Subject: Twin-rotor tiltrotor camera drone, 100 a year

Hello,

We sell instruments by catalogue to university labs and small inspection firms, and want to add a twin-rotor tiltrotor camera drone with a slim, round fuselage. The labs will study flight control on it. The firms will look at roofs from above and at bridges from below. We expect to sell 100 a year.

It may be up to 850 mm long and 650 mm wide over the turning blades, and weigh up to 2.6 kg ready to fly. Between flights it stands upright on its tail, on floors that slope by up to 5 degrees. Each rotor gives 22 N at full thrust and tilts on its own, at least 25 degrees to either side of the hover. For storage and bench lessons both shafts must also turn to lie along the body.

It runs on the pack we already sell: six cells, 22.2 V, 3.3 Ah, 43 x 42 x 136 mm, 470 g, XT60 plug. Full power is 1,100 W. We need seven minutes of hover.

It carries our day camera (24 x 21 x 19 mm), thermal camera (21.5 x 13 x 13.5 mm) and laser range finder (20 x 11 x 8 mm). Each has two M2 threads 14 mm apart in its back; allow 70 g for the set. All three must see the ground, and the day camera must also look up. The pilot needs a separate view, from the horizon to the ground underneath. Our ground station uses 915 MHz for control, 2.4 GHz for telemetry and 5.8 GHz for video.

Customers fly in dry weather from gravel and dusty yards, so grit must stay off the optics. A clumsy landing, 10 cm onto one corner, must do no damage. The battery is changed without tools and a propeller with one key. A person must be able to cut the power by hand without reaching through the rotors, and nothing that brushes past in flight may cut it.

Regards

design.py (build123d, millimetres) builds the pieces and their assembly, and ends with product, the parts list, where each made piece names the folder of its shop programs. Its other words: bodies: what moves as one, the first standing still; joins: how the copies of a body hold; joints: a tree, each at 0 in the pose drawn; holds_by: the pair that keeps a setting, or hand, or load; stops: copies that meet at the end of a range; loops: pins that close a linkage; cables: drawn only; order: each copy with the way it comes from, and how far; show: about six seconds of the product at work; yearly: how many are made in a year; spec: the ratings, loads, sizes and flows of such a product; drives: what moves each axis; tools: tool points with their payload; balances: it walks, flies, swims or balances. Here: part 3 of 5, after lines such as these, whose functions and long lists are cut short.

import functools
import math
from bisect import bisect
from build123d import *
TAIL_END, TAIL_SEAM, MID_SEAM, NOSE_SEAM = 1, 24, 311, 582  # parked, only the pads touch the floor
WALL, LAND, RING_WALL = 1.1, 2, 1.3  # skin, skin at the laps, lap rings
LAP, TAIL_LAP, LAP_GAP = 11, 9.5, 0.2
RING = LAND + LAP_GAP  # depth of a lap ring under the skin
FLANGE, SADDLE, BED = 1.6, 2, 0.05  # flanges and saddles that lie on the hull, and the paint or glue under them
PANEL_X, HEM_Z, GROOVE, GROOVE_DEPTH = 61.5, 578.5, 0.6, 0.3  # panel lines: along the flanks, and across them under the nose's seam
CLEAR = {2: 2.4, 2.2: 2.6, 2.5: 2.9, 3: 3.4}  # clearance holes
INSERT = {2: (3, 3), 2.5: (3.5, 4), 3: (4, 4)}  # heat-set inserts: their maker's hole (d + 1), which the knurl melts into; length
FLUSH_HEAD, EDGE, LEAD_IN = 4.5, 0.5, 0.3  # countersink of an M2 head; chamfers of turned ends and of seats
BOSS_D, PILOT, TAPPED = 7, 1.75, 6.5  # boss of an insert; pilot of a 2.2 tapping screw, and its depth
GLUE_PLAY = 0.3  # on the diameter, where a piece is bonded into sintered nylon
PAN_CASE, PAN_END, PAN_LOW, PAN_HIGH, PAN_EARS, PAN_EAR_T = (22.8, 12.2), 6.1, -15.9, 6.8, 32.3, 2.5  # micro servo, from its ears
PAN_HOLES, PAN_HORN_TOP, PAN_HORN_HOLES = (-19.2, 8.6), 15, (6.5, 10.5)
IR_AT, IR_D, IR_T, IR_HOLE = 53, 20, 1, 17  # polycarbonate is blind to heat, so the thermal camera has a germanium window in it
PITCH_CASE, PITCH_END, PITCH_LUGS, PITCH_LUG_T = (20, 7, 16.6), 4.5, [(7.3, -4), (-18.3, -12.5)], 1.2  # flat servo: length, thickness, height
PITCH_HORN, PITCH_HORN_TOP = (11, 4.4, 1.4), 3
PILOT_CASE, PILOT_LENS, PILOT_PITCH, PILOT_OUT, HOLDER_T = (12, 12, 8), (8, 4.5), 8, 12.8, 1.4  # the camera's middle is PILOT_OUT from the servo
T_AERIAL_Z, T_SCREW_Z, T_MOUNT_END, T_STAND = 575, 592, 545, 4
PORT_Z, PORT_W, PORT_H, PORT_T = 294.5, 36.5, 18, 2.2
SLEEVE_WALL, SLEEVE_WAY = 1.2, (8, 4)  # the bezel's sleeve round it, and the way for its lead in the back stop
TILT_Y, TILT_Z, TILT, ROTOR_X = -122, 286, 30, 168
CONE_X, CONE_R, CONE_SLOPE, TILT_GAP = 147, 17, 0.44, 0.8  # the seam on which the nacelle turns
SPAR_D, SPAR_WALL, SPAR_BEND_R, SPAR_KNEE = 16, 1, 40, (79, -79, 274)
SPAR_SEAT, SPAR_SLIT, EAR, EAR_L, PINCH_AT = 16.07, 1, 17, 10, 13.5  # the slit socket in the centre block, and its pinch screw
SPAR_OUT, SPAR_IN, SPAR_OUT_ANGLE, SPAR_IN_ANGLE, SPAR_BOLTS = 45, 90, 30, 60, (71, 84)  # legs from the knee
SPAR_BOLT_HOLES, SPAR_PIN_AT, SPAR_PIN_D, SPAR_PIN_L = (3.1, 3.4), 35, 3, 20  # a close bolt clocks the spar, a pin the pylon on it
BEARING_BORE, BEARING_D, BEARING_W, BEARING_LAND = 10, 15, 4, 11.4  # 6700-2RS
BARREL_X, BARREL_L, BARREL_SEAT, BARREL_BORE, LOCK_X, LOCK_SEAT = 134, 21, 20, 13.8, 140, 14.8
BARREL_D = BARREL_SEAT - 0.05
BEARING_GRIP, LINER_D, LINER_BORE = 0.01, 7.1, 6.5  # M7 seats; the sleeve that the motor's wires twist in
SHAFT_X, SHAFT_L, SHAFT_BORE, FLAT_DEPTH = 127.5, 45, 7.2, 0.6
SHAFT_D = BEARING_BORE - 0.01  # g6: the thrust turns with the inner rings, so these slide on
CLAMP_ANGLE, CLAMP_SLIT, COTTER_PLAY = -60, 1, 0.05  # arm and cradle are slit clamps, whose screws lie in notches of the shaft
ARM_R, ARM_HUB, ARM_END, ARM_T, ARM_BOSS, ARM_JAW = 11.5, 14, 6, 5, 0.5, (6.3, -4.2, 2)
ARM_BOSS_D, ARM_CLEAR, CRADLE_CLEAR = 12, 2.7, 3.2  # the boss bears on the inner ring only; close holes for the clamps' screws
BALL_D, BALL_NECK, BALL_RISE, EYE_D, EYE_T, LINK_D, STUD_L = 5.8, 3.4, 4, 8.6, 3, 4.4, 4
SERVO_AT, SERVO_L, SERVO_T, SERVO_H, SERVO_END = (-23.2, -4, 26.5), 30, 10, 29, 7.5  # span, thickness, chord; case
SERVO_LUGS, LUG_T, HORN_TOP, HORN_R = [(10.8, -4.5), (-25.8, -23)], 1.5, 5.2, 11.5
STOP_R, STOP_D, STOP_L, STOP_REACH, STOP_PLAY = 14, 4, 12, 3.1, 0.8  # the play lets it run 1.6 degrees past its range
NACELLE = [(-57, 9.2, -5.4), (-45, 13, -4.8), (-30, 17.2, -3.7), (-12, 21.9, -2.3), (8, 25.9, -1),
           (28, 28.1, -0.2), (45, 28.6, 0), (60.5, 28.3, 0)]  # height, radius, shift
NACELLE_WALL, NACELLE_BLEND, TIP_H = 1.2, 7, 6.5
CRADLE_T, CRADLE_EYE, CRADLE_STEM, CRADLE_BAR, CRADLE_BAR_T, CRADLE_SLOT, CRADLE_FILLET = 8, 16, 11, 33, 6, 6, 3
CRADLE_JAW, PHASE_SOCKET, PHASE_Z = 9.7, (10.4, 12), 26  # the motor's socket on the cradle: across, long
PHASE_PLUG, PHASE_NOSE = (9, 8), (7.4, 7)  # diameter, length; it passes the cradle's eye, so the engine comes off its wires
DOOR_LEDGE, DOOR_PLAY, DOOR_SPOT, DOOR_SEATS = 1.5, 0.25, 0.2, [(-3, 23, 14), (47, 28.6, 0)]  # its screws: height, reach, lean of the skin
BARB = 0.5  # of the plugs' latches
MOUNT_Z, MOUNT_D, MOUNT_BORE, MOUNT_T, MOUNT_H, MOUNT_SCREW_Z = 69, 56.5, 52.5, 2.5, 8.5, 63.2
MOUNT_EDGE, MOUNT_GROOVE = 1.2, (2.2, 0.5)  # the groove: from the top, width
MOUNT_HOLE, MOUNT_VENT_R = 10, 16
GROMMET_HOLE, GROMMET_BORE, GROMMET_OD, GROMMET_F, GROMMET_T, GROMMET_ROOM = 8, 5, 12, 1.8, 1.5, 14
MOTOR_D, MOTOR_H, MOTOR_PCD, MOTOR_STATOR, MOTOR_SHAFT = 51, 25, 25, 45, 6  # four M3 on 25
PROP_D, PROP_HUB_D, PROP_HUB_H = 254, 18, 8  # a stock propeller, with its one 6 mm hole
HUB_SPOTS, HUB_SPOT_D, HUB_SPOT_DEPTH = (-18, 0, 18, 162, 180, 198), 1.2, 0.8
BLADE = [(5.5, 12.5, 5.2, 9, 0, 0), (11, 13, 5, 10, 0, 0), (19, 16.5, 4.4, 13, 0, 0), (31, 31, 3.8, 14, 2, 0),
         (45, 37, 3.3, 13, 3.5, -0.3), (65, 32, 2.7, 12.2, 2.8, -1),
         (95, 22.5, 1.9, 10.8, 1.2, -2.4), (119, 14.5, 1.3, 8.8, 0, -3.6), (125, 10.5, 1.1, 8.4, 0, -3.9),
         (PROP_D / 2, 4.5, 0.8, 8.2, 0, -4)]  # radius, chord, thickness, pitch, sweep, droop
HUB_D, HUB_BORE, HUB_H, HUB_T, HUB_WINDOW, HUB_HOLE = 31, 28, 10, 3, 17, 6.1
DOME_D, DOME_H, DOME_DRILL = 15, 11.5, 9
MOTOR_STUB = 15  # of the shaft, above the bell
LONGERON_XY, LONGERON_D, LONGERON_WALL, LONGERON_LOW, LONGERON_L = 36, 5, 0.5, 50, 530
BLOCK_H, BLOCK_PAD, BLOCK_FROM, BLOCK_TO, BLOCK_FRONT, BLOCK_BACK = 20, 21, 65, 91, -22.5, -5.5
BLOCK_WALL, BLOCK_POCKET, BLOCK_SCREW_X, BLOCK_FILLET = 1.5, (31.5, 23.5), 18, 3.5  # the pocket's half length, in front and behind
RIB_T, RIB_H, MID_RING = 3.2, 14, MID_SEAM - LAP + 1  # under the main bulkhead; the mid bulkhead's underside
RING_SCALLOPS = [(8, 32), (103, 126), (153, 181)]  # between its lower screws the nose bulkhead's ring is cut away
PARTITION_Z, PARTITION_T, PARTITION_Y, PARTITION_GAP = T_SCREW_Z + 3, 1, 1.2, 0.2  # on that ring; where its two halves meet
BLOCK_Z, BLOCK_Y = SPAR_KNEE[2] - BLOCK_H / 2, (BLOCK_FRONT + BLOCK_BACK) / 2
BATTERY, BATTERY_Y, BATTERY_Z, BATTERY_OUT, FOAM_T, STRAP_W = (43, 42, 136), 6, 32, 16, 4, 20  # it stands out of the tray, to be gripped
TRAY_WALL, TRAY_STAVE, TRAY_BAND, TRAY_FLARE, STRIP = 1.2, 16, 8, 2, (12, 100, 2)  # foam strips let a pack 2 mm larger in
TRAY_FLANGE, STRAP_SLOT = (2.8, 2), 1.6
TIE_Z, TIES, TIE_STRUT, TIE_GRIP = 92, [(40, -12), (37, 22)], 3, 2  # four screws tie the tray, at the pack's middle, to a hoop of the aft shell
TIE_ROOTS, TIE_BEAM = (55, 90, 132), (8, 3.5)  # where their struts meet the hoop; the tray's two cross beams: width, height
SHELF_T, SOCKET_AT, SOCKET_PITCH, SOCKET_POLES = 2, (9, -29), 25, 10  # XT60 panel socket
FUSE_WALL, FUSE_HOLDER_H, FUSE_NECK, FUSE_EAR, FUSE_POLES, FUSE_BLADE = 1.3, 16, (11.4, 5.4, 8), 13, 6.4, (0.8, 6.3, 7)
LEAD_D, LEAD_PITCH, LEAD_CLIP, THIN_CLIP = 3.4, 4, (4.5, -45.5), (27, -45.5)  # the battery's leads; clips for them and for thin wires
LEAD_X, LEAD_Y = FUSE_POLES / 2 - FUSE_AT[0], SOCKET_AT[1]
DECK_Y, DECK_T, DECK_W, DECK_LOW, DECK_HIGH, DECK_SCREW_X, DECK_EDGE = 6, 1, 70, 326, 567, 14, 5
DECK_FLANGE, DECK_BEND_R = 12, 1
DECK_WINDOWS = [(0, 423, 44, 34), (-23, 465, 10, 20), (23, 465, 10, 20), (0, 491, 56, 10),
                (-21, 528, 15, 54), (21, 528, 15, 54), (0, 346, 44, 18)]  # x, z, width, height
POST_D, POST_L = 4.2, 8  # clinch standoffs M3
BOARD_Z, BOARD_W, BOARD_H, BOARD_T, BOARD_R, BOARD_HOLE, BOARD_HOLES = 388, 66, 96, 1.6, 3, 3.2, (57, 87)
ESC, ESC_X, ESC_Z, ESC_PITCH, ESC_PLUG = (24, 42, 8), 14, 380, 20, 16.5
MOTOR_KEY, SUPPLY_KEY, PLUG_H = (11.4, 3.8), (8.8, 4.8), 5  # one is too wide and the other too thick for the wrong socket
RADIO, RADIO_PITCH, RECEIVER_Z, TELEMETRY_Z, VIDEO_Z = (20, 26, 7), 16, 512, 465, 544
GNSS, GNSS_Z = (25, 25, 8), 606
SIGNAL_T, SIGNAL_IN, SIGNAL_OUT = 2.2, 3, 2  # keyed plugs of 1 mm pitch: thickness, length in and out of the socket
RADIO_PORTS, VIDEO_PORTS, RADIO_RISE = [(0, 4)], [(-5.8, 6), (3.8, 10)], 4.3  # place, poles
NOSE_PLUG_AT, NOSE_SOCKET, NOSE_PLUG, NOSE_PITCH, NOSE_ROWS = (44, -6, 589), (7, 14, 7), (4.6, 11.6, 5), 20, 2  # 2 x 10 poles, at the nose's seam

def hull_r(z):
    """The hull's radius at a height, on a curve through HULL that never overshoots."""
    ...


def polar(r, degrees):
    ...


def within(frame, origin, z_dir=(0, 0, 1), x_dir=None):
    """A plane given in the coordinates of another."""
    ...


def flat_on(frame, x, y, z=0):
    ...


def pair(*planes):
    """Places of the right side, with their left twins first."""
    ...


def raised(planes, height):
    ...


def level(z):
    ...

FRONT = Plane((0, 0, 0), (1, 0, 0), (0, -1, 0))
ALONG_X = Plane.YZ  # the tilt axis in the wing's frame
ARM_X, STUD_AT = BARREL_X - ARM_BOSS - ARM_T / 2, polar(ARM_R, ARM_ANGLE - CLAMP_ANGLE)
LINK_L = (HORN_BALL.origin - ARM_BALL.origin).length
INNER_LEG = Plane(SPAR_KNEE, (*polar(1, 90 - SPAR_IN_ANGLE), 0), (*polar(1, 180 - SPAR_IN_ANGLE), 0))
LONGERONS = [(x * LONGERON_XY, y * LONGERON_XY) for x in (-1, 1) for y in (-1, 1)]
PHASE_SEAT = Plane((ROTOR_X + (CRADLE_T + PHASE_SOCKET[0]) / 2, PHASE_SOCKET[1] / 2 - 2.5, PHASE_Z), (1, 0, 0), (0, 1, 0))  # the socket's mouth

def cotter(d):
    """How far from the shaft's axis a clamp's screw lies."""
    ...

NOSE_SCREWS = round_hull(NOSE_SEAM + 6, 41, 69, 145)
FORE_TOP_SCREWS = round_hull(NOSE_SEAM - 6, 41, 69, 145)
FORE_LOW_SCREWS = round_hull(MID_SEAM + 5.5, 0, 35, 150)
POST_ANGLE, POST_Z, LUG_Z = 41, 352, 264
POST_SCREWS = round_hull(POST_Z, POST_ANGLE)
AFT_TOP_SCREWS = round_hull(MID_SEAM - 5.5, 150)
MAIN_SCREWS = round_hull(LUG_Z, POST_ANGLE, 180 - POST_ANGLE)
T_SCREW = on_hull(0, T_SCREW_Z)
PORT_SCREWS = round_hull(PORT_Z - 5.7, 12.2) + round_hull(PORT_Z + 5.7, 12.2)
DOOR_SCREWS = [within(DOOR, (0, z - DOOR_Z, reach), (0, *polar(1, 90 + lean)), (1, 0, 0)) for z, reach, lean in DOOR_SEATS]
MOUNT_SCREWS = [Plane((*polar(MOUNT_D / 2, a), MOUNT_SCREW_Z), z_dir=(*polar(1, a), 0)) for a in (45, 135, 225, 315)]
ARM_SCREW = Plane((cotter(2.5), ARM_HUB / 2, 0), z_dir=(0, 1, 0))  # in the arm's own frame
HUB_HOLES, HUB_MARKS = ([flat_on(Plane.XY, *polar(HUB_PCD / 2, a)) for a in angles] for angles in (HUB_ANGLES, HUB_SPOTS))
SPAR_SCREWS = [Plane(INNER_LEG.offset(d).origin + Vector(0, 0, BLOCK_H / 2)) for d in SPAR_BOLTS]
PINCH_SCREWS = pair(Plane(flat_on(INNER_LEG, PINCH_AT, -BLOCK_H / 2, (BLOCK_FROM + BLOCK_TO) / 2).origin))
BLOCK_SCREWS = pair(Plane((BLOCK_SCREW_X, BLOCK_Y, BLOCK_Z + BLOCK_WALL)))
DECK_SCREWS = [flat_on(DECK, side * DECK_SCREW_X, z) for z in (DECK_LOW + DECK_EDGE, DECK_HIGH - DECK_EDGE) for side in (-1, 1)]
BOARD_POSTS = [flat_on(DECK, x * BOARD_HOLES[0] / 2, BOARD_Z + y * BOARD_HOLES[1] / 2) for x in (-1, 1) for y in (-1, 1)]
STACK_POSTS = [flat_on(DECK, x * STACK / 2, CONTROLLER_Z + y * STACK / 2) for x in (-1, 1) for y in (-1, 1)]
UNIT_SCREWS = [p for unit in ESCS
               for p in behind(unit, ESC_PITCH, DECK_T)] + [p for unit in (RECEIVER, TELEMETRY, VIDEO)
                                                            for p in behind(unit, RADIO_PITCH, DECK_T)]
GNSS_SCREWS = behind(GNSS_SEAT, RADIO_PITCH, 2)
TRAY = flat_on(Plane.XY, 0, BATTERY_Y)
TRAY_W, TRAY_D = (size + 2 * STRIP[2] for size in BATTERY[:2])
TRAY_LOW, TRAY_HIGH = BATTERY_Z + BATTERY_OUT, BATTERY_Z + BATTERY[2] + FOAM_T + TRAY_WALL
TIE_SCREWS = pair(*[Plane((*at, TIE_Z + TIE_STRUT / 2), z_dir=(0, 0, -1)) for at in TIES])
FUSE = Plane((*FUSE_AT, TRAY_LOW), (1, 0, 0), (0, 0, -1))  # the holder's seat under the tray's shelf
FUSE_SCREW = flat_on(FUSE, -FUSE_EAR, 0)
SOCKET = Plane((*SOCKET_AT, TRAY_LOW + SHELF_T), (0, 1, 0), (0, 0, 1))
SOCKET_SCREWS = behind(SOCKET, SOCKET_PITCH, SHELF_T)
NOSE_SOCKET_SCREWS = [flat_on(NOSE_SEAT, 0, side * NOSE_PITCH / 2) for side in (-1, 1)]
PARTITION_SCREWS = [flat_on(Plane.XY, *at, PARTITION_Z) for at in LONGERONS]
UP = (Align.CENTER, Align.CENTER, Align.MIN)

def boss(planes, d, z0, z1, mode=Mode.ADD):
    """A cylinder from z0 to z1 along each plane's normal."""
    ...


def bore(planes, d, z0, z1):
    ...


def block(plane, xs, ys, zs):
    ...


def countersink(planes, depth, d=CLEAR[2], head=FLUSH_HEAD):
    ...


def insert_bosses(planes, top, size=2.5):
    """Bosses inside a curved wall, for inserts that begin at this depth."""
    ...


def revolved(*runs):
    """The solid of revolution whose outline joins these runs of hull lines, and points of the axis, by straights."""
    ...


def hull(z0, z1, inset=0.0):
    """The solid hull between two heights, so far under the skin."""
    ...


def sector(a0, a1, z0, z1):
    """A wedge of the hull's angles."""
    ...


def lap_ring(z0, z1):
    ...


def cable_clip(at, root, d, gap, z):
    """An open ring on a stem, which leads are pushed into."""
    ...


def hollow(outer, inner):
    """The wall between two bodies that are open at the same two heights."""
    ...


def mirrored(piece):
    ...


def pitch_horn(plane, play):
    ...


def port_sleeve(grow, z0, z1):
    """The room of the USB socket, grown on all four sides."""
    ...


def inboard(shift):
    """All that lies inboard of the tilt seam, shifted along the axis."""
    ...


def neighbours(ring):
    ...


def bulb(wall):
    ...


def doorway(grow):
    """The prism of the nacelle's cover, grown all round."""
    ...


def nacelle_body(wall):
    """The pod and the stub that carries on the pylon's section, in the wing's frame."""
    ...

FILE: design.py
@functools.cache
def make_right_nacelle():
    rotor, top = Plane((ROTOR_X, 0, 0)), NACELLE[-1][0]
    moved = lambda planes: [within(rotor, p.origin, p.z_dir) for p in planes]
    stop = flat_on(ALONG_X, 0, STOP_R)
    with BuildPart() as nacelle:
        outer = nacelle_body(0)
        blend = [e for e in outer.edges() if 135 < e.bounding_box().min.X and e.bounding_box().max.X < 166 and e.bounding_box().size.Z > 2]
        thick = Solid.make_cylinder(STOP_R + 6, 10, ALONG_X.offset(CONE_X + TILT_GAP - 6))  # the wall that carries the stop pin
        add(hollow(outer.fillet(NACELLE_BLEND, blend) - inboard(TILT_GAP), nacelle_body(NACELLE_WALL) - inboard(TILT_GAP + 1.4) - thick))
        boss([rotor], MOUNT_D - 0.5, top - 1.5, top)
        boss([rotor], MOUNT_BORE - 0.3, top - 1, MOUNT_Z - MOUNT_T - 0.2)  # spigot in the motor mount
        bore([rotor], MOUNT_BORE - 3, top - 3, MOUNT_Z)
        insert_bosses(moved(MOUNT_SCREWS), (MOUNT_D - MOUNT_BORE + 0.3) / 2, 2)
        boss([stop], STOP_D + 3.6, CONE_X + TILT_GAP + 0.5, CONE_X - STOP_REACH + STOP_L + 1.2)
        bore([stop], STOP_D + GLUE_PLAY, CONE_X, CONE_X - STOP_REACH + STOP_L)
        bore([ALONG_X], BARREL_SEAT + 1.2, CONE_X - 2, CONE_X + 10)
        add((bulb(NACELLE_WALL / 2) & doorway(DOOR_LEDGE)) - bulb(2 * NACELLE_WALL - 0.1))  # the ledge under the cover
        add(doorway(-DOOR_LEDGE), mode=Mode.SUBTRACT)
        boss(DOOR_SCREWS, 5.6, -TAPPED - 0.5, -NACELLE_WALL / 2)
        add([block(p, (-2, 2), sorted((0, way * 6)), (-4.5, -NACELLE_WALL / 2)) for p, way in zip(DOOR_SCREWS, (-1, 1))])
        add(doorway(0) - bulb(NACELLE_WALL + BED), mode=Mode.SUBTRACT)
        bore(DOOR_SCREWS, PILOT, -TAPPED - 1, 0)
    return nacelle.part


def make_left_nacelle():
    return mirrored(make_right_nacelle())


@functools.cache
def make_right_nacelle_cover():
    """Behind it the motor is plugged in and the cradle clamped on the shaft."""
    with BuildPart() as cover:
        add(bulb(0) & doorway(-DOOR_PLAY))
        add(bulb(NACELLE_WALL), mode=Mode.SUBTRACT)
        bore(DOOR_SCREWS, 4.6, -DOOR_SPOT, 3)
        bore(DOOR_SCREWS, CLEAR[2.2], -3, 1)
    return cover.part


def make_left_nacelle_cover():
    return mirrored(make_right_nacelle_cover())

def make_nacelle_tip():
    r = NACELLE[0][1] - 0.1
    with BuildPart() as tip:
        with BuildSketch(Plane.XZ):
            with BuildLine():
                Spline((r, 0), (0.68 * r, -0.72 * TIP_H), (0, -TIP_H), tangents=[(-0.36, -1), (-1, 0)])
                Polyline((0, -TIP_H), (0, -TIP_H + 2), (r - 4.4, -TIP_H + 3), (r - 2.8, 0), (r - 2.8, 4), (r - 1.5, 4), (r - 1.5, 0), (r, 0))
            make_face()
        revolve(axis=Axis.Z)
        bore([Plane.XY], 2, -TIP_H - 1, 0)  # drain
    return tip.part


# ---- Tilt drive
SPAR_TURN = SPAR_IN_ANGLE - SPAR_OUT_ANGLE
SPAR_PIN_HOLE = Plane((*polar(SPAR_PIN_AT, SPAR_TURN), 0), z_dir=(*polar(1, SPAR_TURN + 90), 0))


def make_spar():
    """Its origin is the knee, its inner leg lies along -x."""
    with BuildPart() as spar:
        with BuildLine() as path:
            FilletPolyline((-SPAR_IN, 0), (0, 0), polar(SPAR_OUT, SPAR_TURN), radius=SPAR_BEND_R)
        with BuildSketch(Plane.YZ.offset(-SPAR_IN)):
            Circle(SPAR_D / 2)
            Circle(SPAR_D / 2 - SPAR_WALL, mode=Mode.SUBTRACT)
        sweep(path=path.line)
        for along, d in zip(SPAR_BOLTS, SPAR_BOLT_HOLES):
            bore([Plane((-along, 0, 0))], d, -SPAR_D, SPAR_D)
        bore([SPAR_PIN_HOLE], SPAR_PIN_D, -SPAR_D, SPAR_D)
    return spar.part


def barrel_outline():
    seat, r, c = (BEARING_D - BEARING_GRIP) / 2, BARREL_D / 2, LEAD_IN
    half = [(r, EDGE), (r - EDGE, 0), (seat + c, 0), (seat, c), (seat, BEARING_W), (BARREL_BORE / 2, BEARING_W)]
    return half + [(x, BARREL_L - z) for x, z in half[::-1]]


def make_bearing_barrel():
    with BuildPart() as barrel:
        with BuildSketch(Plane.XZ):
            Polygon(*barrel_outline(), align=None)  # two M7 seats for 6700 bearings
        revolve(axis=Axis.Z)
        bore([Plane((0, 0, LOCK_X - BARREL_X), z_dir=(1, 0, 0))], 3, 0, BARREL_D)  # M3
    return barrel.part


SHAFT_SHOULDER = BARREL_X + BARREL_L - SHAFT_X
SHAFT_SEAT = ROTOR_X - CRADLE_T / 2 - SHAFT_X
SHAFT_FLAT = BEARING_BORE / 2 - FLAT_DEPTH
SHAFT_NOTCHES = [(ARM_X - SHAFT_X, 3.2), (ROTOR_X - SHAFT_X, 3.6)]  # middle, width


def make_tilt_shaft():
    r, collar, way, c = SHAFT_D / 2, BEARING_LAND / 2, SHAFT_BORE / 2, EDGE
    with BuildPart() as shaft:
        with BuildSketch(Plane.XZ):
            Polygon((way, 0), (r - c, 0), (r, c), (r, SHAFT_SHOULDER), (collar, SHAFT_SHOULDER), (collar, SHAFT_SEAT), (r, SHAFT_SEAT),
                    (r, SHAFT_L - c), (r - c, SHAFT_L), (way, SHAFT_L), align=None)
        revolve(axis=Axis.Z)
        add([block(Plane.XY, (SHAFT_FLAT, collar), (-r, r), (z - w / 2, z + w / 2)) for z, w in SHAFT_NOTCHES], mode=Mode.SUBTRACT)
    return shaft.part


def arm_outline():
    """Hub, lower jaw and the ball's end, joined by their tangents."""
    circles = [(Vector(0, 0), ARM_HUB / 2), (Vector(ARM_JAW[:2]), ARM_JAW[2]), (Vector(STUD_AT[0], (ARM_HUB - ARM_END) / 2), ARM_END / 2)]
    corners = []
    for _, (a, r), (b, s) in neighbours(circles):
        out = (b - a).normalized().rotate(Axis.Z, -math.degrees(math.acos((r - s) / (b - a).length)))
        corners += [a + out * r, b + out * s]
    with BuildSketch() as outline:
        with BuildLine():
            for start, end, following in zip(corners[::2], corners[1::2], corners[2::2] + corners[:1]):
                Line(start, end)
                TangentArc(end, following, tangent=end - start)
        make_face()
    return outline.sketch


def clamp(centre, thickness, screw, d, clear):
    """An H7 bore with its lead-ins, the slit along x, and the screw's hole across it, tapped in the far jaw."""
    countersink([within(centre, (0, 0, way * thickness / 2), (0, 0, way)) for way in (-1, 1)],
                thickness / 2 + 1, BEARING_BORE, BEARING_BORE + 2 * LEAD_IN)
    bore([screw], d, -20, 0)
    bore([screw], clear, -centre.to_local_coords(screw.origin).Y, 0)
    add(block(centre, (0, 20), (-CLAMP_SLIT / 2, CLAMP_SLIT / 2), (-thickness, thickness)), mode=Mode.SUBTRACT)


def make_tilt_arm():
    """Alike on both faces, so that it serves left and right."""
    with BuildPart() as arm:
        extrude(arm_outline(), amount=ARM_T / 2, both=True)
        boss([Plane.XY], ARM_BOSS_D, -ARM_T / 2 - ARM_BOSS, ARM_T / 2 + ARM_BOSS)
        clamp(Plane.XY, ARM_T + 2 * ARM_BOSS, ARM_SCREW, 2.5, ARM_CLEAR)
        bore([flat_on(Plane.XY, *STUD_AT)], 3, -ARM_T, ARM_T)  # M3
    return arm.part


CRADLE_TOP = MOUNT_Z - MOUNT_T
CRADLE_HOLES = [Plane((side * MOTOR_PCD / 2, CRADLE_TOP, CRADLE_T / 2), z_dir=(0, 1, 0)) for side in (-1, 1)]
CRADLE_CLAMP = Plane((0, 0, CRADLE_T / 2), (*polar(1, CLAMP_ANGLE), 0), (0, 0, 1))
CRADLE_PINCH = within(CRADLE_CLAMP, (cotter(3), CRADLE_EYE / 2, 0), (0, 1, 0))


def cradle_window():
    low, high = CRADLE_EYE / 2 + 3, CRADLE_TOP - CRADLE_BAR_T - 2
    with BuildSketch() as outline:
        with Locations((0, (low + high) / 2)):
            SlotOverall(high - low, CRADLE_SLOT, rotation=90)
    return outline.sketch


def cradle_outline():
    with BuildSketch() as outline:
        Rectangle(CRADLE_JAW, CRADLE_EYE, rotation=CLAMP_ANGLE, align=(Align.MIN, Align.CENTER))
        fillet(outline.vertices().sort_by_distance((0, 0))[-2:], 1)
        Circle(CRADLE_EYE / 2)
        Rectangle(CRADLE_STEM, CRADLE_TOP, align=(Align.CENTER, Align.MIN))
        with Locations((0, CRADLE_TOP)):
            Rectangle(CRADLE_BAR, CRADLE_BAR_T, align=(Align.CENTER, Align.MAX))
        fillet(outline.vertices().filter_by(lambda v: abs(abs(v.X) - CRADLE_STEM / 2) < 0.01), CRADLE_FILLET)
        fillet(outline.vertices().filter_by(lambda v: abs(v.X) > CRADLE_BAR / 2 - 0.01), 1)
    return outline.sketch


def make_motor_cradle():
    with BuildPart() as cradle:
        extrude(cradle_outline(), amount=CRADLE_T)
        extrude(cradle_window(), amount=CRADLE_T, mode=Mode.SUBTRACT)
        clamp(CRADLE_CLAMP, CRADLE_T, CRADLE_PINCH, 3, CRADLE_CLEAR)
        bore(CRADLE_HOLES, CLEAR[3], -CRADLE_BAR_T - 1, 1)
    return cradle.part


# ---- Rotor
def make_motor_mount():
    r, skirt, groove = MOUNT_D / 2, MOUNT_BORE / 2, (-MOUNT_GROOVE[0], -sum(MOUNT_GROOVE))
    with BuildPart() as mount:
        with BuildSketch(Plane.XZ):
            Polygon((MOUNT_HOLE / 2, 0), (r - MOUNT_EDGE, 0), (r, -MOUNT_EDGE),
                    (r, groove[0]), (r - GROOVE_DEPTH, groove[0]), (r - GROOVE_DEPTH, groove[1]), (r, groove[1]), (r, -MOUNT_H),
                    (skirt + LEAD_IN, -MOUNT_H), (skirt, LEAD_IN - MOUNT_H),
                    (skirt, -MOUNT_T), (MOUNT_HOLE / 2, -MOUNT_T), align=None)
        revolve(axis=Axis.Z)
        with PolarLocations(MOTOR_PCD / 2, 4):
            Hole(CLEAR[3] / 2, MOUNT_T)
        with PolarLocations(MOUNT_VENT_R, 4, 45):
            CounterBoreHole(GROMMET_HOLE / 2, GROMMET_ROOM / 2, MOUNT_T - GROMMET_T, MOUNT_T)  # vents; any of them takes the grommet
        countersink([Plane(p.origin - Vector(0, 0, MOUNT_Z), z_dir=p.z_dir) for p in MOUNT_SCREWS], 3)
    return mount.part


def make_hub_plate():
    """A domed cup that centres on the shaft and clamps the propeller on the bell; its origin is the face that bears on the propeller."""
    r, low, dome, way = HUB_D / 2, HUB_T - HUB_H, DOME_D / 2, HUB_HOLE / 2
    top = HUB_T + DOME_H
    with BuildPart() as hub:
        with BuildSketch(Plane.XZ):
            with BuildLine():
                Polyline((dome, top - dome), (dome, HUB_T), (r - EDGE, HUB_T), (r, HUB_T - EDGE), (r, low),
                         (HUB_BORE / 2 + LEAD_IN, low), (HUB_BORE / 2, low + LEAD_IN), (HUB_BORE / 2, 0),
                         (way, 0), (way, DOME_DRILL), (0, DOME_DRILL + way * math.tan(math.radians(20))), (0, top))
                RadiusArc((dome, top - dome), (0, top), -dome)
            make_face()
        revolve(axis=Axis.Z)
        add(block(Plane.XY, (-HUB_D, HUB_D), (-HUB_WINDOW / 2, HUB_WINDOW / 2), (low, 0)), mode=Mode.SUBTRACT)  # the blades pass here
        countersink(raised(HUB_HOLES, HUB_T), HUB_T + 0.1)
        bore(HUB_MARKS, HUB_SPOT_D, HUB_T - HUB_SPOT_DEPTH, HUB_T)
    return hub.part


# ---- Frame
def sleeves(z0, z1):
    boss([flat_on(Plane.XY, *at) for at in LONGERONS], LONGERON_D + 3.4, z0, z1)


def sleeve_bores(z0, z1):
    bore([flat_on(Plane.XY, *at) for at in LONGERONS], LONGERON_D + 0.25, z0, z1)


def spokes(r0, r1, width, z0, z1, angles=(45, 135, 225, 315)):
    return [block(Plane((0, 0, 0), (*polar(1, a), 0), (0, 0, 1)), (r0, r1), (-width / 2, width / 2), (z0, z1)) for a in angles]


def deck_lugs(screws, z0, z1, ledge):
    """Lugs behind the deck, with ledges that butt on its end: the deck spaces the two bulkheads while they are bonded."""
    add([block(Plane.XY, (p.origin.X - 4, p.origin.X + 4), (front, DECK_Y + DECK_T + 5), zs)
         for p in screws for front, zs in ((DECK_Y + DECK_T, (z0, z1)), (DECK_Y - 0.5, ledge))])
    bore(screws, INSERT[2.5][0], -7, 0)


def make_nose_bulkhead():
    low, back = NOSE_SEAM - LAP + 0.5, DECK_Y + DECK_T
    reach = hull_r(low + 3) - RING - 0.7
    with BuildPart() as bulkhead:
        add(lap_ring(low, T_SCREW_Z + 3))
        add([sector(side * a, side * b, low - 1, NOSE_SEAM - LAP / 2) for a, b in RING_SCALLOPS for side in (-1, 1)], mode=Mode.SUBTRACT)
        insert_bosses(NOSE_SCREWS + FORE_TOP_SCREWS + [T_SCREW], RING)
        add([*spokes(50, reach, 5, low, low + 2), block(Plane.XY, (1 - reach, reach - 1), (back, back + 3), (low, low + 5))])
        sleeves(low, LONGERON_LOW + LONGERON_L + 1.5)
        sleeve_bores(low - 1, LONGERON_LOW + LONGERON_L)
        boss(PARTITION_SCREWS, 4.6, LONGERON_LOW + LONGERON_L + 1 - PARTITION_Z, 0)  # columns for the partition's screws
        bore(PARTITION_SCREWS, PILOT, -TAPPED, 0)
        deck_lugs(DECK_SCREWS[2:], DECK_HIGH - 2 * DECK_EDGE, low + 5, (DECK_HIGH, DECK_HIGH + 3))
        add(block(Plane.XY, (-6, 6), (DECK_Y, DECK_Y + 2), (low, GNSS_Z + GNSS[1] / 2)))  # mast of the satellite receiver
        add([block(Plane.XY, (x - 1, x + 1), (DECK_Y, DECK_Y + 6), (low, GNSS_Z + GNSS[1] / 2)) for x in (-5, 5)])
        add(block(Plane.XY, (-5, 5), (DECK_Y, DECK_Y + 6), (PARTITION_Z - 5, PARTITION_Z + PARTITION_T / 2)))  # closes the mast's channel
        bore(GNSS_SCREWS, CLEAR[2], -3, 1)
        for p in NOSE_SOCKET_SCREWS:  # two brackets on the ring carry the nose's socket
            add(block(p, (0, reach), (-1.2, 1.2), (-TAPPED - 1, 0)) & hull(low, T_SCREW_Z, RING + RING_WALL / 2))
        boss(NOSE_SOCKET_SCREWS, 5.4, -TAPPED - 1, 0)
        bore(NOSE_SOCKET_SCREWS, PILOT, -TAPPED - 1, 0)
    return bulkhead.part


def nose_partition(way):
    """Half of the plate that shuts the nose off from the hull: the front (-1) or the rear (1)."""
    seat, gap, zs, (x, y) = level(PARTITION_Z), PARTITION_GAP, (-1, PARTITION_T + 1), NOSE_PLUG_AT[:2]
    rooms = [((-GNSS[0] / 2, GNSS[0] / 2), (DECK_Y - GNSS[2], DECK_Y)), ((-6, 6), (DECK_Y, DECK_Y + 6)),  # satellite receiver and its mast
             ((x - NOSE_SOCKET[0] / 2, x + NOSE_SOCKET[0] / 2), (y - NOSE_SOCKET[1] / 2, y + NOSE_SOCKET[1] / 2))]
    with BuildPart() as plate:
        boss([seat], 2 * (hull_r(PARTITION_Z) - RING - gap), 0, PARTITION_T)
        add([block(seat, *((a - gap, b + gap) for a, b in room), zs) for room in rooms], mode=Mode.SUBTRACT)
        add(block(seat, (-60, 60), sorted((PARTITION_Y + way * gap / 2, PARTITION_Y - way * 60)), zs), mode=Mode.SUBTRACT)
        bore(PARTITION_SCREWS, CLEAR[2.2], -1, PARTITION_T + 1)
    return plate.part


def make_front_partition():
    return nose_partition(-1)


def make_rear_partition():
    return nose_partition(1)


def make_mid_bulkhead():
    low, high, back = MID_RING, MID_SEAM + LAP - 1, DECK_Y + DECK_T
    reach = hull_r(MID_SEAM) - RING
    band = lambda a0, a1, z0, z1: revolved((z0, z1, RING), (z1, z0, RING + 2)) & sector(a0, a1, z0, z1)
    with BuildPart() as bulkhead:
        add(lap_ring(low, high))
        add([band(-15.5, 15.5, PORT_Z - 9.5, low + 2), *(band(a - 3.5, a + 3.5, high - 2, POST_Z + 4) for a in (-POST_ANGLE, POST_ANGLE))])
        insert_bosses(FORE_LOW_SCREWS + AFT_TOP_SCREWS + POST_SCREWS, RING)
        insert_bosses(PORT_SCREWS, RING, 2)
        add(port_sleeve(SLEEVE_WALL + 0.6, -8, 1), mode=Mode.SUBTRACT)
        add([*spokes(50, reach - 0.6, 3, low, low + 8), block(Plane.XY, (1.6 - reach, reach - 1.6), (back, back + 3), (low, low + 7))])
        sleeves(low, low + 10)
        sleeve_bores(low - 1, high)
        deck_lugs(DECK_SCREWS[:2], low, DECK_LOW + 2 * DECK_EDGE, (DECK_LOW - 3, DECK_LOW))
    return bulkhead.part


def block_outline():
    """A web with a pad for each spar, square to its leg, and an ear for its pinch screw."""
    at = lambda along, across: INNER_LEG.from_local_coords((across, 0, along))
    half, run, cross = BLOCK_PAD / 2, INNER_LEG.z_dir, INNER_LEG.x_dir
    front = at(BLOCK_FROM, -half) + run * ((BLOCK_FRONT - at(BLOCK_FROM, -half).Y) / run.Y)
    back = at(BLOCK_TO, 0) + cross * ((BLOCK_BACK - at(BLOCK_TO, 0).Y) / cross.Y)
    ear = [at((BLOCK_FROM + BLOCK_TO + side * EAR_L) / 2, EAR) for side in (-1, 1)]
    right = [(p.X, p.Y) for p in (front, at(BLOCK_FROM, -half), at(BLOCK_FROM, half), *ear, at(BLOCK_TO, half), back)]
    with BuildSketch() as outline:
        Polygon(*right, *[(-x, y) for x, y in right[::-1]], align=None)
        fillet(outline.vertices().filter_by(lambda v: min(abs(v.Y - BLOCK_FRONT), abs(v.Y - BLOCK_BACK)) < 0.01), BLOCK_FILLET)
    return outline.sketch


def block_pocket():
    right = [(BLOCK_POCKET[0], BLOCK_FRONT + BLOCK_WALL), (BLOCK_POCKET[1], BLOCK_BACK - BLOCK_WALL)]
    with BuildSketch(level(BLOCK_WALL)) as outline:
        Polygon(*right, *[(-x, y) for x, y in right[::-1]], align=None)
        fillet(outline.vertices(), BLOCK_FILLET)
    return outline.sketch


BLOCK_SOCKETS = pair(Plane(INNER_LEG.offset(BLOCK_FROM).origin - Vector(0, 0, BLOCK_Z), z_dir=-INNER_LEG.z_dir))


def make_centre_block():
    plan = lambda planes: [flat_on(Plane.XY, p.origin.X, p.origin.Y) for p in planes]
    with BuildPart() as centre:
        extrude(block_outline(), amount=BLOCK_H)
        extrude(block_pocket(), amount=BLOCK_H, mode=Mode.SUBTRACT)
        bore(plan(BLOCK_SCREWS), CLEAR[3], 0, BLOCK_WALL)
        for bolt, d in zip(SPAR_SCREWS, SPAR_BOLT_HOLES):
            bore(plan(pair(bolt)), d, 0, BLOCK_H)
        bore(plan(PINCH_SCREWS), 3, 0, BLOCK_H / 2)  # M3
        bore(plan(PINCH_SCREWS), CLEAR[3], BLOCK_H / 2, BLOCK_H)
        countersink(BLOCK_SOCKETS, BLOCK_TO - BLOCK_FROM + 1, SPAR_SEAT, SPAR_SEAT + 2 * LEAD_IN)
        slit = block(flat_on(INNER_LEG, 0, BLOCK_Z), (0, BLOCK_PAD), (-SPAR_SLIT / 2, SPAR_SLIT / 2), (BLOCK_FROM - 1, BLOCK_TO + 1))
        add([slit, slit.mirror(Plane.YZ)], mode=Mode.SUBTRACT)
    return centre.part


def make_main_bulkhead():
    low, frame = BLOCK_Z - 2, 2 * LONGERON_XY
    arms = [side * a - 90 for a in (POST_ANGLE, 180 - POST_ANGLE) for side in (-1, 1)]
    inserts = [flat_on(Plane.XY, p.origin.X, p.origin.Y, BLOCK_Z) for p in BLOCK_SCREWS + pair(*SPAR_SCREWS)]
    with BuildPart() as bulkhead:
        with BuildSketch(Plane.XY.offset(low)):
            RectangleRounded(frame + 7, frame + 7, 4)
            RectangleRounded(frame - 7, frame - 7, 8, mode=Mode.SUBTRACT)
            Polygon((-49, BLOCK_FRONT), (49, BLOCK_FRONT), (40, 1), (27, BLOCK_BACK), (-27, BLOCK_BACK), (-40, 1), align=None)
        extrude(amount=2)
        add([block(Plane.XY, (x - RIB_T / 2, x + RIB_T / 2), (-LONGERON_XY, LONGERON_XY), (low - RIB_H, low + 1))
             for x in (-LONGERON_XY, LONGERON_XY)])
        add([block(Plane.XY, (-LONGERON_XY, LONGERON_XY), (y - RIB_T / 4, y + RIB_T / 4), (low - RIB_H / 2, low + 1))
             for y in (-LONGERON_XY, LONGERON_XY)])
        add(spokes(51, hull_r(LUG_Z) - RING - 1, 4, low - 4, LUG_Z + 2, arms))
        sleeves(low - RIB_H, LUG_Z + 2)
        boss([flat_on(Plane.XY, *at) for at in LONGERONS], LONGERON_D + 2, LUG_Z, MID_RING)  # the mid bulkhead stands on these
        boss(MAIN_SCREWS, BOSS_D, -RING - 6, -RING)
        boss(inserts, 8, -6.5, 0)
        bore(MAIN_SCREWS, INSERT[2.5][0], -RING - 5.5, 0)
        bore(inserts, INSERT[3][0], -7, 1)
        sleeve_bores(low - RIB_H - 1, MID_RING)
        for side in (-1, 1):
            for (x, y), d, gap in ((THIN_CLIP, 5.5, 0.9), (LEAD_CLIP, LEAD_D + 0.2, 2.6)):
                cable_clip((side * x, y), (side * x, -LONGERON_XY), d, gap, low - 2)
    return bulkhead.part


def tray_outline(z, grow):
    with BuildSketch(TRAY.offset(z)) as outline:
        RectangleRounded(TRAY_W + 2 * grow, TRAY_D + 2 * grow, 2 + grow)
    return outline.sketch


def make_battery_tray():
    """A cage of four staves and three bands with a flared mouth. Its ends are bonded on the longerons, its middle band is screwed to the
    aft shell, and its shelf carries the socket and the fuse's holder behind the hatch."""
    mouth, lip, band = TRAY_LOW + 2 * TRAY_FLARE, TRAY_FLARE + 0.9, TIE_Z + TIE_STRUT / 2
    with BuildPart() as tray:
        extrude(tray_outline(mouth, TRAY_WALL), amount=TRAY_HIGH - mouth)
        loft([tray_outline(TRAY_LOW, lip), tray_outline(mouth, TRAY_WALL)], ruled=True)
        for z0, z1 in ((TRAY_LOW + TRAY_BAND + 1, band), (band + TRAY_BAND, TRAY_HIGH - TRAY_BAND - 1)):
            add([block(TRAY, sorted((x * TRAY_STAVE / 2, x * TRAY_W)), sorted((y * TRAY_STAVE / 2, y * TRAY_D)), (z0, z1))
                 for x in (-1, 1) for y in (-1, 1)], mode=Mode.SUBTRACT)
        for z in (TRAY_LOW, TRAY_HIGH - TRAY_BAND):
            add(spokes(20, 50, 2.5, z, z + TRAY_BAND))
            sleeves(z, z + TRAY_BAND)
        for way, (x, y) in zip((-1, 1), TIES):  # a beam across the pack's front and one across its back, each from tie to tie
            edge = BATTERY_Y + way * (TRAY_D / 2 + TIE_BEAM[0])
            half = [(TRAY_W / 2, y - way * BOSS_D / 2), (x, y - way * BOSS_D / 2), (x + 1.5, y + way * 2.5), (TRAY_W / 2, edge)]
            with BuildSketch(level(band)):
                Polygon(*half[::way], *[(-u, v) for u, v in half[::-way]], align=None)
            extrude(amount=TIE_BEAM[1], dir=(0, 0, 1))
        boss(TIE_SCREWS, BOSS_D + 0.5, -INSERT[2.5][1] - 1.5, 0)
        bore(TIE_SCREWS, INSERT[2.5][0], -TRAY_BAND, 0)
        extrude(tray_outline(TRAY_LOW, lip + TRAY_FLANGE[0]), amount=TRAY_FLANGE[1])  # stiffens the mouth
        with BuildSketch(TRAY.offset(TRAY_LOW)):  # slots for the strap
            with GridLocations(TRAY_W + 2 * lip + STRAP_SLOT, 0, 2, 1):
                Rectangle(STRAP_SLOT, STRAP_W + 0.8)
        extrude(amount=TRAY_FLANGE[1], mode=Mode.SUBTRACT)
        neck = lambda grow, top: block(FUSE, *((-size / 2 - grow, size / 2 + grow) for size in FUSE_NECK[:2]), (-FUSE_NECK[2], top))
        add([block(SOCKET, (-6, 10), (-16.5, SOCKET_AT[0] - FUSE_SCREW.origin.X), (-SHELF_T, 0)), neck(0.2 + TRAY_WALL, 0)])  # the shelf
        boss([FUSE_SCREW], BOSS_D, -INSERT[2.5][1] - 1.5, 0)
        add([block(SOCKET, (-4.3, 4.3), (-8.1, 8.1), (-SHELF_T, 0)), neck(0.2, 1)], mode=Mode.SUBTRACT)
        bore(SOCKET_SCREWS, CLEAR[2.5], -3, 1)
        bore([FUSE_SCREW], INSERT[2.5][0], -INSERT[2.5][1] - 1, 0)
        for x in (-LEAD_X, LEAD_X):
            cable_clip((x, LEAD_Y), (x, BATTERY_Y - TRAY_D / 2), LEAD_D + 0.2, 2.6, TRAY_HIGH - TRAY_BAND)
        loft([tray_outline(TRAY_LOW, TRAY_FLARE), tray_outline(mouth, 0)], ruled=True, mode=Mode.SUBTRACT)
        extrude(tray_outline(mouth, 0), amount=TRAY_HIGH - TRAY_WALL - mouth, mode=Mode.SUBTRACT)
        sleeve_bores(LONGERON_LOW, TRAY_HIGH + 1)
    return tray.part


def make_longeron():
    with BuildPart() as tube:
        Cylinder(LONGERON_D / 2, LONGERON_L, align=UP)
        bore([Plane.XY], LONGERON_D - 2 * LONGERON_WALL, 0, LONGERON_L)
    return tube.part


def deck_holes():
    """x, height, diameter."""
    sets = [(DECK_SCREWS, CLEAR[2.5]), (BOARD_POSTS + STACK_POSTS, POST_D), (UNIT_SCREWS, CLEAR[2])]
    return [(round(p.origin.X, 2), round(p.origin.Z, 2), d) for planes, d in sets for p in planes]


def deck_openings():
    with BuildSketch() as openings:
        for x, z, w, h in DECK_WINDOWS:
            with Locations((x, z)):
                RectangleRounded(w, h, 3)
        for x, z, d in deck_holes():
            with Locations((x, z)):
                Circle(d / 2)
    return openings.sketch


def make_deck():
    """A channel, so that the controller's gyroscope has a stiff seat."""
    with BuildPart() as deck:
        with BuildSketch(Plane.XZ.offset(-DECK_LOW)):
            for inset, mode in ((0, Mode.ADD), (DECK_T, Mode.SUBTRACT)):
                with Locations((0, DECK_T - inset)):
                    RectangleRounded(DECK_W - 2 * inset, 2 * DECK_FLANGE, DECK_BEND_R + DECK_T - inset, align=(Align.CENTER, Align.MAX), mode=mode)
            split(bisect_by=Plane.XZ.offset(DECK_FLANGE - DECK_T), keep=Keep.BOTTOM)
        extrude(amount=DECK_LOW - DECK_HIGH)
        extrude(deck_openings(), amount=DECK_T, mode=Mode.SUBTRACT)
    return deck.part


def make_power_board():
    with BuildPart() as board:
        with BuildSketch():
            RectangleRounded(BOARD_W, BOARD_H, BOARD_R)
            with GridLocations(*BOARD_HOLES, 2, 2):
                Circle(BOARD_HOLE / 2, mode=Mode.SUBTRACT)
        extrude(amount=BOARD_T)
    return board.part


def make_battery_pad():
    with BuildPart() as pad:
        with BuildSketch():
            RectangleRounded(BATTERY[0] - 3, BATTERY[1] - 3, 3)
        extrude(amount=FOAM_T)
    return pad.part


def make_battery_strip():
    with BuildPart() as strip:
        with BuildSketch():
            SlotOverall(STRIP[1], STRIP[0])
        extrude(amount=STRIP[2])
    return strip.part


# ---- Bought units
def make_motor_base():
    with BuildPart() as base:
        with BuildSketch():
            Circle(MOTOR_STATOR / 2 - 1)
            with PolarLocations(MOUNT_VENT_R + 2, 4, 45):
                Circle(8.5, mode=Mode.SUBTRACT)
        extrude(amount=4)
        boss([Plane.XY], 17, 0, 19)  # bearing tube
        bore([Plane.XY], MOTOR_SHAFT + 0.2, 0, 20)
        with PolarLocations(MOTOR_PCD / 2, 4):
            Hole(1.5, 4.5)
    return base.part


def make_motor_windings():
    with BuildPart() as stator:
        boss([Plane.XY], MOTOR_STATOR, 8, 16)
        boss([Plane.XY], MOTOR_STATOR - 3, 5, 19)
        bore([Plane.XY], 17, 0, 20)
        with PolarLocations(MOTOR_STATOR * 0.42, 12, 15):
            Box(MOTOR_STATOR * 0.3, 1.6, 50, mode=Mode.SUBTRACT)
    return stator.part


def make_motor_bell():
    r, gap = MOTOR_D / 2, MOTOR_STATOR / 2 + 0.25
    with BuildPart() as bell:
        with BuildSketch(Plane.XZ):
            Polygon((0, 1), (MOTOR_SHAFT / 2, 1), (MOTOR_SHAFT / 2, 21), (gap, 21), (gap, 1.2), (r, 1.2),
                    (r, 19.2), (r - 0.4, 19.4), (r - 0.4, 19.9), (r, 20.1), (r, 22.6), (r - 1, 23.7),
                    (13.5, 24.3), (13.5, MOTOR_H), (MOTOR_SHAFT / 2, MOTOR_H), (MOTOR_SHAFT / 2, MOTOR_H + MOTOR_STUB - EDGE),
                    (MOTOR_SHAFT / 2 - EDGE, MOTOR_H + MOTOR_STUB), (0, MOTOR_H + MOTOR_STUB), align=None)
        revolve(axis=Axis.Z)
        with BuildSketch(Plane.XY.offset(19.5)):  # air windows between ten spokes
            with PolarLocations(19, 10):
                Trapezoid(9.6, 6.6, 76, rotation=90)
        extrude(amount=6, mode=Mode.SUBTRACT)
        bore(HUB_HOLES, 2, 19, MOTOR_H)
    return bell.part


@functools.cache
def make_right_propeller():
    def rib(r, chord, thick, pitch, sweep, droop):
        plane = Plane((r, -sweep, PROP_HUB_H / 2 + droop - polar(sweep, pitch)[1]), (0, *polar(1, pitch)), (1, 0, 0))
        sides = [[(0.5, 0), (0.44, 0.3 * k), (0.2, 0.5 * k), (-0.15, 0.4 * k), (-0.5, 0.07 * k)] for k in (1, -1)]
        upper, lower = ([plane.from_local_coords((x * chord, y * thick)) for x, y in side] for side in sides)
        curve = lambda points: Edge.make_spline(points, parameters=[0, 0.12, 0.36, 0.67, 1])
        return Wire([curve(upper), Edge.make_line(upper[-1], lower[-1]), curve(lower)])

    blade = Solid.make_loft([rib(*row) for row in BLADE])
    with BuildPart() as propeller:
        Cylinder(PROP_HUB_D / 2, PROP_HUB_H, align=UP)
        with PolarLocations(0, 2):
            add(blade)
        bore([Plane.XY], MOTOR_SHAFT + 0.1, 0, PROP_HUB_H)
    return propeller.part


def make_left_propeller():
    return mirrored(make_right_propeller())


def flat_servo(size, end, lugs, lug_t, lug_d, hole):
    """The case of a servo that lies on its side, on two lugs; its output is the z axis."""
    length, thickness, height = size
    with BuildPart() as case:
        with BuildSketch(flat_on(Plane.XY, end - length / 2, 0)):
            RectangleRounded(length, thickness, 1.5)
        extrude(amount=-height)
        seats = [Plane((x, 0, z), z_dir=(0, 1, 0)) for x, z in lugs]
        boss(seats, lug_d, -lug_t / 2, lug_t / 2)
        add([block(Plane.XY, sorted((x, x - math.copysign(4, x))), (-lug_t / 2, lug_t / 2), (z - lug_d / 2 + 0.3, z + lug_d / 2 - 0.3))
             for x, z in lugs])
        bore(seats, hole, -2, 2)
    return case.part


def make_servo_case():
    with BuildPart() as case:
        add(flat_servo((SERVO_L, SERVO_T, SERVO_H), SERVO_END, SERVO_LUGS, LUG_T, 5.6, CLEAR[2.5] - 0.2))
        boss([Plane.XY], 8, 0, 0.8)
        bore([Plane.XY], 5.1, -4, 1)
    return case.part


def make_servo_output():
    with BuildPart() as output:
        boss([Plane.XY], 5, -3.9, 2)  # 25-tooth spline
        boss([Plane.XY], 7.4, 1.2, HORN_TOP)
        with BuildSketch(flat_on(Plane.XY, HORN_R / 2, 0, HORN_TOP)):
            SlotCenterToCenter(HORN_R, 6)
        extrude(amount=-STUD_L)
        bore([flat_on(Plane.XY, HORN_R, 0)], 3, 0, HORN_TOP)
        bore([Plane.XY], 4, HORN_TOP - 0.8, HORN_TOP)  # over the horn's screw
    return output.part


def make_link_ball():
    with BuildPart() as ball:
        Sphere(BALL_D / 2, arc_size2=50, rotation=(0, 0, 20), align=None)
        boss([Plane.XY], BALL_NECK, -BALL_RISE, 0)
        boss([Plane.XY], 3, -BALL_RISE - STUD_L, -BALL_RISE)  # M3 stud
        boss([Plane.XY], 5.4, -BALL_RISE, 1 - BALL_RISE)  # collar
        with BuildSketch():  # socket for its key
            RegularPolygon(1, 6, major_radius=False)
        extrude(amount=BALL_D, mode=Mode.SUBTRACT)
    return ball.part

def make_link_rod():
    """Two closed eyes on an M3 turnbuckle."""
    with BuildPart() as link:
        boss([Plane.XY], 3, BALL_D, LINK_L - BALL_D)
        for z, way in ((0, 1), (LINK_L, -1)):
            eye = Plane((0, 0, z), (0, 0, way), (0, 1, 0))
            boss([Plane((0, 0, z), z_dir=(0, 0, way))], LINK_D, EYE_D / 2 - 0.8, 10.5)
            boss([eye], EYE_D, -EYE_T / 2, EYE_T / 2)
            with Locations(eye):
                Sphere(BALL_D / 2 + 0.015, rotation=(0, 0, 20), mode=Mode.SUBTRACT)
    return link.part


def make_pan_servo():
    middle = PAN_END - PAN_CASE[0] / 2
    with BuildPart() as case:
        with BuildSketch(flat_on(Plane.XY, middle, 0, PAN_LOW)):
            RectangleRounded(*PAN_CASE, 0.6)
        extrude(amount=PAN_HIGH - PAN_LOW)
        with BuildSketch(flat_on(Plane.XY, middle, 0)):
            RectangleRounded(PAN_EARS, PAN_CASE[1], 1)
        extrude(amount=PAN_EAR_T)
        boss([Plane.XY], 11.6, PAN_HIGH, PAN_HIGH + 4)
        bore([flat_on(Plane.XY, x, 0) for x in PAN_HOLES], 2.2, 0, PAN_EAR_T)
        bore([Plane.XY], 4.9, PAN_HIGH, PAN_HIGH + 4)
    return case.part


def make_pan_horn():
    with BuildPart() as horn:
        boss([Plane.XY], 4.8, PAN_HIGH + 0.1, PAN_HORN_TOP)  # 21-tooth spline
        boss([Plane.XY], 7.2, PAN_HIGH + 4.5, PAN_HORN_TOP)
        boss([Plane.XY], 3.6, PAN_HORN_TOP, PAN_HORN_TOP + 1)  # its screw
        with BuildSketch(flat_on(Plane.XY, 0, PAN_HORN_HOLES[1] / 2, PAN_HORN_TOP)):
            SlotCenterToCenter(PAN_HORN_HOLES[1], 4.4, rotation=90)
        extrude(amount=-3)
        bore([flat_on(Plane.XY, 0, r) for r in PAN_HORN_HOLES], 2, PAN_HORN_TOP - 3, PAN_HORN_TOP)
    return horn.part


def make_bearing_inner():
    with BuildPart() as ring:
        Cylinder(BEARING_LAND / 2, BEARING_W, align=UP)
        bore([Plane.XY], BEARING_BORE, 0, BEARING_W)
    return ring.part


def make_bearing_outer():
    with BuildPart() as ring:
        Cylinder(BEARING_D / 2, BEARING_W, align=UP)
        bore([Plane.XY], BEARING_LAND + 0.1, 0, BEARING_W)
        bore([Plane.XY.offset(z) for z in (0, BEARING_W - 0.3)], BARREL_BORE, 0, 0.3)  # seals
    return ring.part


def make_spar_pin():
    with BuildPart() as pin:
        boss([Plane.XY], SPAR_PIN_D, -SPAR_PIN_L, 0)
        chamfer(pin.edges().filter_by(GeomType.CIRCLE), 0.3)
        bore([Plane.XY], 0.6 * SPAR_PIN_D, -SPAR_PIN_L, 0)
        add(block(Plane.XY, (0, SPAR_PIN_D), (-0.18, 0.18), (-SPAR_PIN_L, 0)), mode=Mode.SUBTRACT)
    return pin.part


def phase_nose(grow):
    """The round nose of the phase plug, with its key flat."""
    d, length = PHASE_NOSE
    return Solid.make_cylinder(d / 2 + grow, length, level(-length)) - block(Plane.XY, (-d, 0.7 - d / 2 - grow), (-d, d), (-d - length, 1))


def make_phase_socket():
    """Its foot sits in the cradle's slot, which takes the plug's push and pull."""
    half, length = PHASE_SOCKET[0] / 2, PHASE_SOCKET[1]
    with BuildPart() as socket:
        add(block(Plane.XY, (-half, half), (-half, half), (-length, 0)))
        chamfer(socket.edges().filter_by(Axis.Z).group_by(Axis.X)[-1], 2.5)
        middle = -PHASE_SEAT.origin.Y
        add(block(Plane.XY, (-half - CRADLE_T / 2, -half), (-4, 4), (middle - CRADLE_SLOT / 2 + 0.1, middle + CRADLE_SLOT / 2 - 0.1)))
        add([phase_nose(0.05), block(Plane.XY, (0, half), (-1.3, 1.3), (-5.2, -2.9))], mode=Mode.SUBTRACT)  # and the latch's window
    return socket.part


def barb(plane, width):
    """A latch's barb on this face: it holds against the plane's y, and leads in the other way."""
    outline = [(-width / 2, y, z) for y, z in ((0, -0.3), (0, BARB), (-0.4, BARB), (-2, 0), (-2, -0.3))]
    return Solid.extrude(Face(Wire.make_polygon([plane.from_local_coords(p) for p in outline])), plane.x_dir * width)


def make_phase_plug():
    with BuildPart() as plug:
        boss([Plane.XY], PHASE_PLUG[0], 0, PHASE_PLUG[1])
        add([phase_nose(0), barb(Plane((PHASE_NOSE[0] / 2, 0, -3), (0, 1, 0), (1, 0, 0)), 2.2)])
    return plug.part


def make_pitch_servo():
    with BuildPart() as case:
        add(flat_servo(PITCH_CASE, PITCH_END, PITCH_LUGS, PITCH_LUG_T, 4.4, CLEAR[2]))
        bore([Plane.XY], 4, -3, 0)
    return case.part


def make_pitch_horn():
    with BuildPart() as horn:
        boss([Plane.XY], 3.9, -2.9, PITCH_HORN_TOP)  # 15-tooth spline
        extrude(pitch_horn(level(PITCH_HORN_TOP), 0), amount=-PITCH_HORN[2])
        bore([Plane.XY], 2, PITCH_HORN_TOP - 4.5, PITCH_HORN_TOP)
    return horn.part


def make_pilot_camera():
    with BuildPart() as camera:
        add(unit(PILOT_CASE, PILOT_PITCH))
        boss([Plane.XY], PILOT_LENS[0], PILOT_CASE[2], PILOT_CASE[2] + PILOT_LENS[1])
        bore([Plane.XY], 6, PILOT_CASE[2] + PILOT_LENS[1] - 1, PILOT_CASE[2] + PILOT_LENS[1])
    return camera.part


def make_infrared_window():
    with BuildPart() as disc:
        Cylinder(IR_D / 2, IR_T, align=UP)
    return disc.part


def make_shaft_liner():
    with BuildPart() as liner:
        Cylinder(LINER_D / 2, SHAFT_L, align=UP)
        bore([Plane.XY], LINER_BORE, 0, SHAFT_L)
    return liner.part


def make_grommet():
    with BuildPart() as grommet:
        with Locations((0, 0, GROMMET_F / 2), (0, 0, -GROMMET_T - GROMMET_F / 2)):
            Cylinder(GROMMET_OD / 2, GROMMET_F)
        fillet(grommet.edges(), 0.4 * GROMMET_F)
        with Locations((0, 0, -GROMMET_T / 2)):
            Cylinder(GROMMET_HOLE / 2, GROMMET_T)  # the groove that the panel sits in
        bore([Plane.XY], GROMMET_BORE, -GROMMET_T - GROMMET_F, GROMMET_F)
        fillet(grommet.edges().filter_by(GeomType.CIRCLE).filter_by(lambda e: abs(e.radius - GROMMET_BORE / 2) < 0.01), 0.2 * GROMMET_F)
    return grommet.part


def unit(size, pitch, radius=1.5):
    """The case of a bought module, with two M2 holes in its back."""
    with BuildPart() as case:
        with BuildSketch():
            RectangleRounded(*size[:2], radius)
        extrude(amount=size[2])
        bore([flat_on(Plane.XY, 0, side * pitch / 2) for side in (-1, 1)], 2, 0, 5)
    return case.part


def keyed_outline(plane, size, grow):
    with BuildSketch(plane) as outline:
        Rectangle(size[0] + 2 * grow, size[1] + 2 * grow)
        chamfer(outline.vertices().group_by(Axis.X)[-1], 1.2 + 0.6 * grow)
    return outline.sketch


ESC_SOCKETS = [Plane((0, way * ESC_PLUG, ESC[2]), (way, 0, 0), (0, 0, 1)) for way in (-1, 1)]  # motor, supply; y points to the near end
ESC_END, ESC_CATCH = ESC[1] / 2 - ESC_PLUG, 3


def make_speed_controller():
    with BuildPart() as esc:
        add(unit(ESC, ESC_PITCH))
        with Locations((0, 0, ESC[2])):
            with GridLocations(3.4, 0, 6, 1):
                Box(1.8, 2 * ESC_PLUG - 9, 4, mode=Mode.SUBTRACT)  # fins
        for seat, size in zip(ESC_SOCKETS, (MOTOR_KEY, SUPPLY_KEY)):
            extrude(keyed_outline(seat, size, 0.05), amount=-PLUG_H, mode=Mode.SUBTRACT)
            add(block(seat, (-2.8, 2.8), (ESC_END - 0.8, ESC_END), (-ESC_CATCH - 2.3, 0.1 - ESC_CATCH)), mode=Mode.SUBTRACT)  # for the latch
    return esc.part


def drive_plug(size):
    """A keyed plug with a latch arm that hooks into the speed controller's end."""
    arm = ESC_END + 0.05
    with BuildPart() as plug:
        extrude(keyed_outline(Plane.XY, size, 0), amount=0.2 - PLUG_H)
        extrude(keyed_outline(Plane.XY, size, 0.7), amount=PLUG_H)
        add([block(Plane.XY, (-2.5, 2.5), (0, arm + 0.9), (PLUG_H - 1.2, PLUG_H)),
             block(Plane.XY, (-2.5, 2.5), (arm, arm + 0.9), (-ESC_CATCH - 3, PLUG_H)), barb(FRONT.offset(-arm).shift_origin((0, arm, -ESC_CATCH)), 5)])
    return plug.part


def make_motor_plug():
    return drive_plug(MOTOR_KEY)


def make_supply_plug():
    return drive_plug(SUPPLY_KEY)


def signal_nose(mouth, poles, grow, depth):
    """The part of a signal plug that enters its socket; two corners are cut, so that it fits one way only."""
    w, t = (poles + 0.6) / 2 + grow, SIGNAL_T / 2 + grow
    outline = [(-w, -t), (w, -t), (w, t - 0.6), (w - 0.6, t), (0.6 - w, t), (-w, t - 0.6)]
    return Solid.extrude(Face(Wire.make_polygon([mouth.from_local_coords(p) for p in outline])), mouth.z_dir * -depth)


def signal_plug(poles):
    with BuildPart() as plug:
        add([signal_nose(Plane.XY, poles, 0.015, SIGNAL_IN),
             block(Plane.XY, (-poles / 2 - 0.7, poles / 2 + 0.7), (-SIGNAL_T / 2 - 0.3, SIGNAL_T / 2 + 0.3), (0, SIGNAL_OUT))])
    return plug.part


def radio_mouth(case, x):
    return within(case, (x, -RADIO[1] / 2, RADIO_RISE), (0, -1, 0), (1, 0, 0))


def radio(ports):
    with BuildPart() as case:
        add(unit(RADIO, RADIO_PITCH, 0.8))
        add([signal_nose(radio_mouth(Plane.XY, x), poles, 0, SIGNAL_IN + 0.2) for x, poles in ports], mode=Mode.SUBTRACT)
        add(block(Plane.XY, (-7, 7), (-6, 8), (RADIO[2], RADIO[2] + 1.2)))  # screen can
        boss([Plane((x, RADIO[1] / 2, RADIO[2] / 2), z_dir=(0, 1, 0)) for x in (-5, 5)], 3.5, 0, 3)  # coax sockets
    return case.part


def make_radio():
    return radio(RADIO_PORTS)


def make_video_transmitter():
    return radio(VIDEO_PORTS)


def nose_key(grow, z0, z1):
    """The nose plug's body, with a key rib off its middle."""
    x, y = (size / 2 + grow for size in NOSE_PLUG[:2])
    return block(Plane.XY, (-x, x), (-y, y), (z0, z1)) + block(Plane.XY, (0, x + 0.6), (2 - grow, 3.5 + grow), (z0, z1))


NOSE_MOUTH, NOSE_EAR_T = NOSE_SOCKET[2], 1.5


def make_nose_socket():
    x, y = (size / 2 for size in NOSE_SOCKET[:2])
    with BuildPart() as socket:
        add(block(Plane.XY, (-x, x), (-y, y), (0, NOSE_MOUTH)))
        with BuildSketch():
            SlotCenterToCenter(NOSE_PITCH, 5.4, rotation=90)
            with GridLocations(0, NOSE_PITCH, 1, 2):
                Circle(CLEAR[2.2] / 2, mode=Mode.SUBTRACT)
        extrude(amount=NOSE_EAR_T)
        add([nose_key(0.05, NOSE_MOUTH - NOSE_PLUG[2] - 0.2, NOSE_MOUTH),
             block(Plane.XY, (-x, 0), (-2.2, 2.2), (NOSE_MOUTH - 4.2, NOSE_MOUTH - 1.9))], mode=Mode.SUBTRACT)  # and the latch's window
    return socket.part


def make_nose_plug():
    with BuildPart() as plug:
        add([nose_key(0, -NOSE_PLUG[2], 0), nose_key(0.6, 0, NOSE_PLUG[2]), barb(Plane((-NOSE_PLUG[0] / 2, 0, -2), (0, -1, 0), (-1, 0, 0)), 4)])
    return plug.part


def make_gnss_receiver():
    with BuildPart() as gnss:
        add(unit(GNSS, RADIO_PITCH))
        add(block(Plane.XY, (-9, 9), (-9, 9), (GNSS[2], GNSS[2] + 3)))  # patch aerial
    return gnss.part


DAMPER_H, CONTROLLER_RISE = 7, 3.5
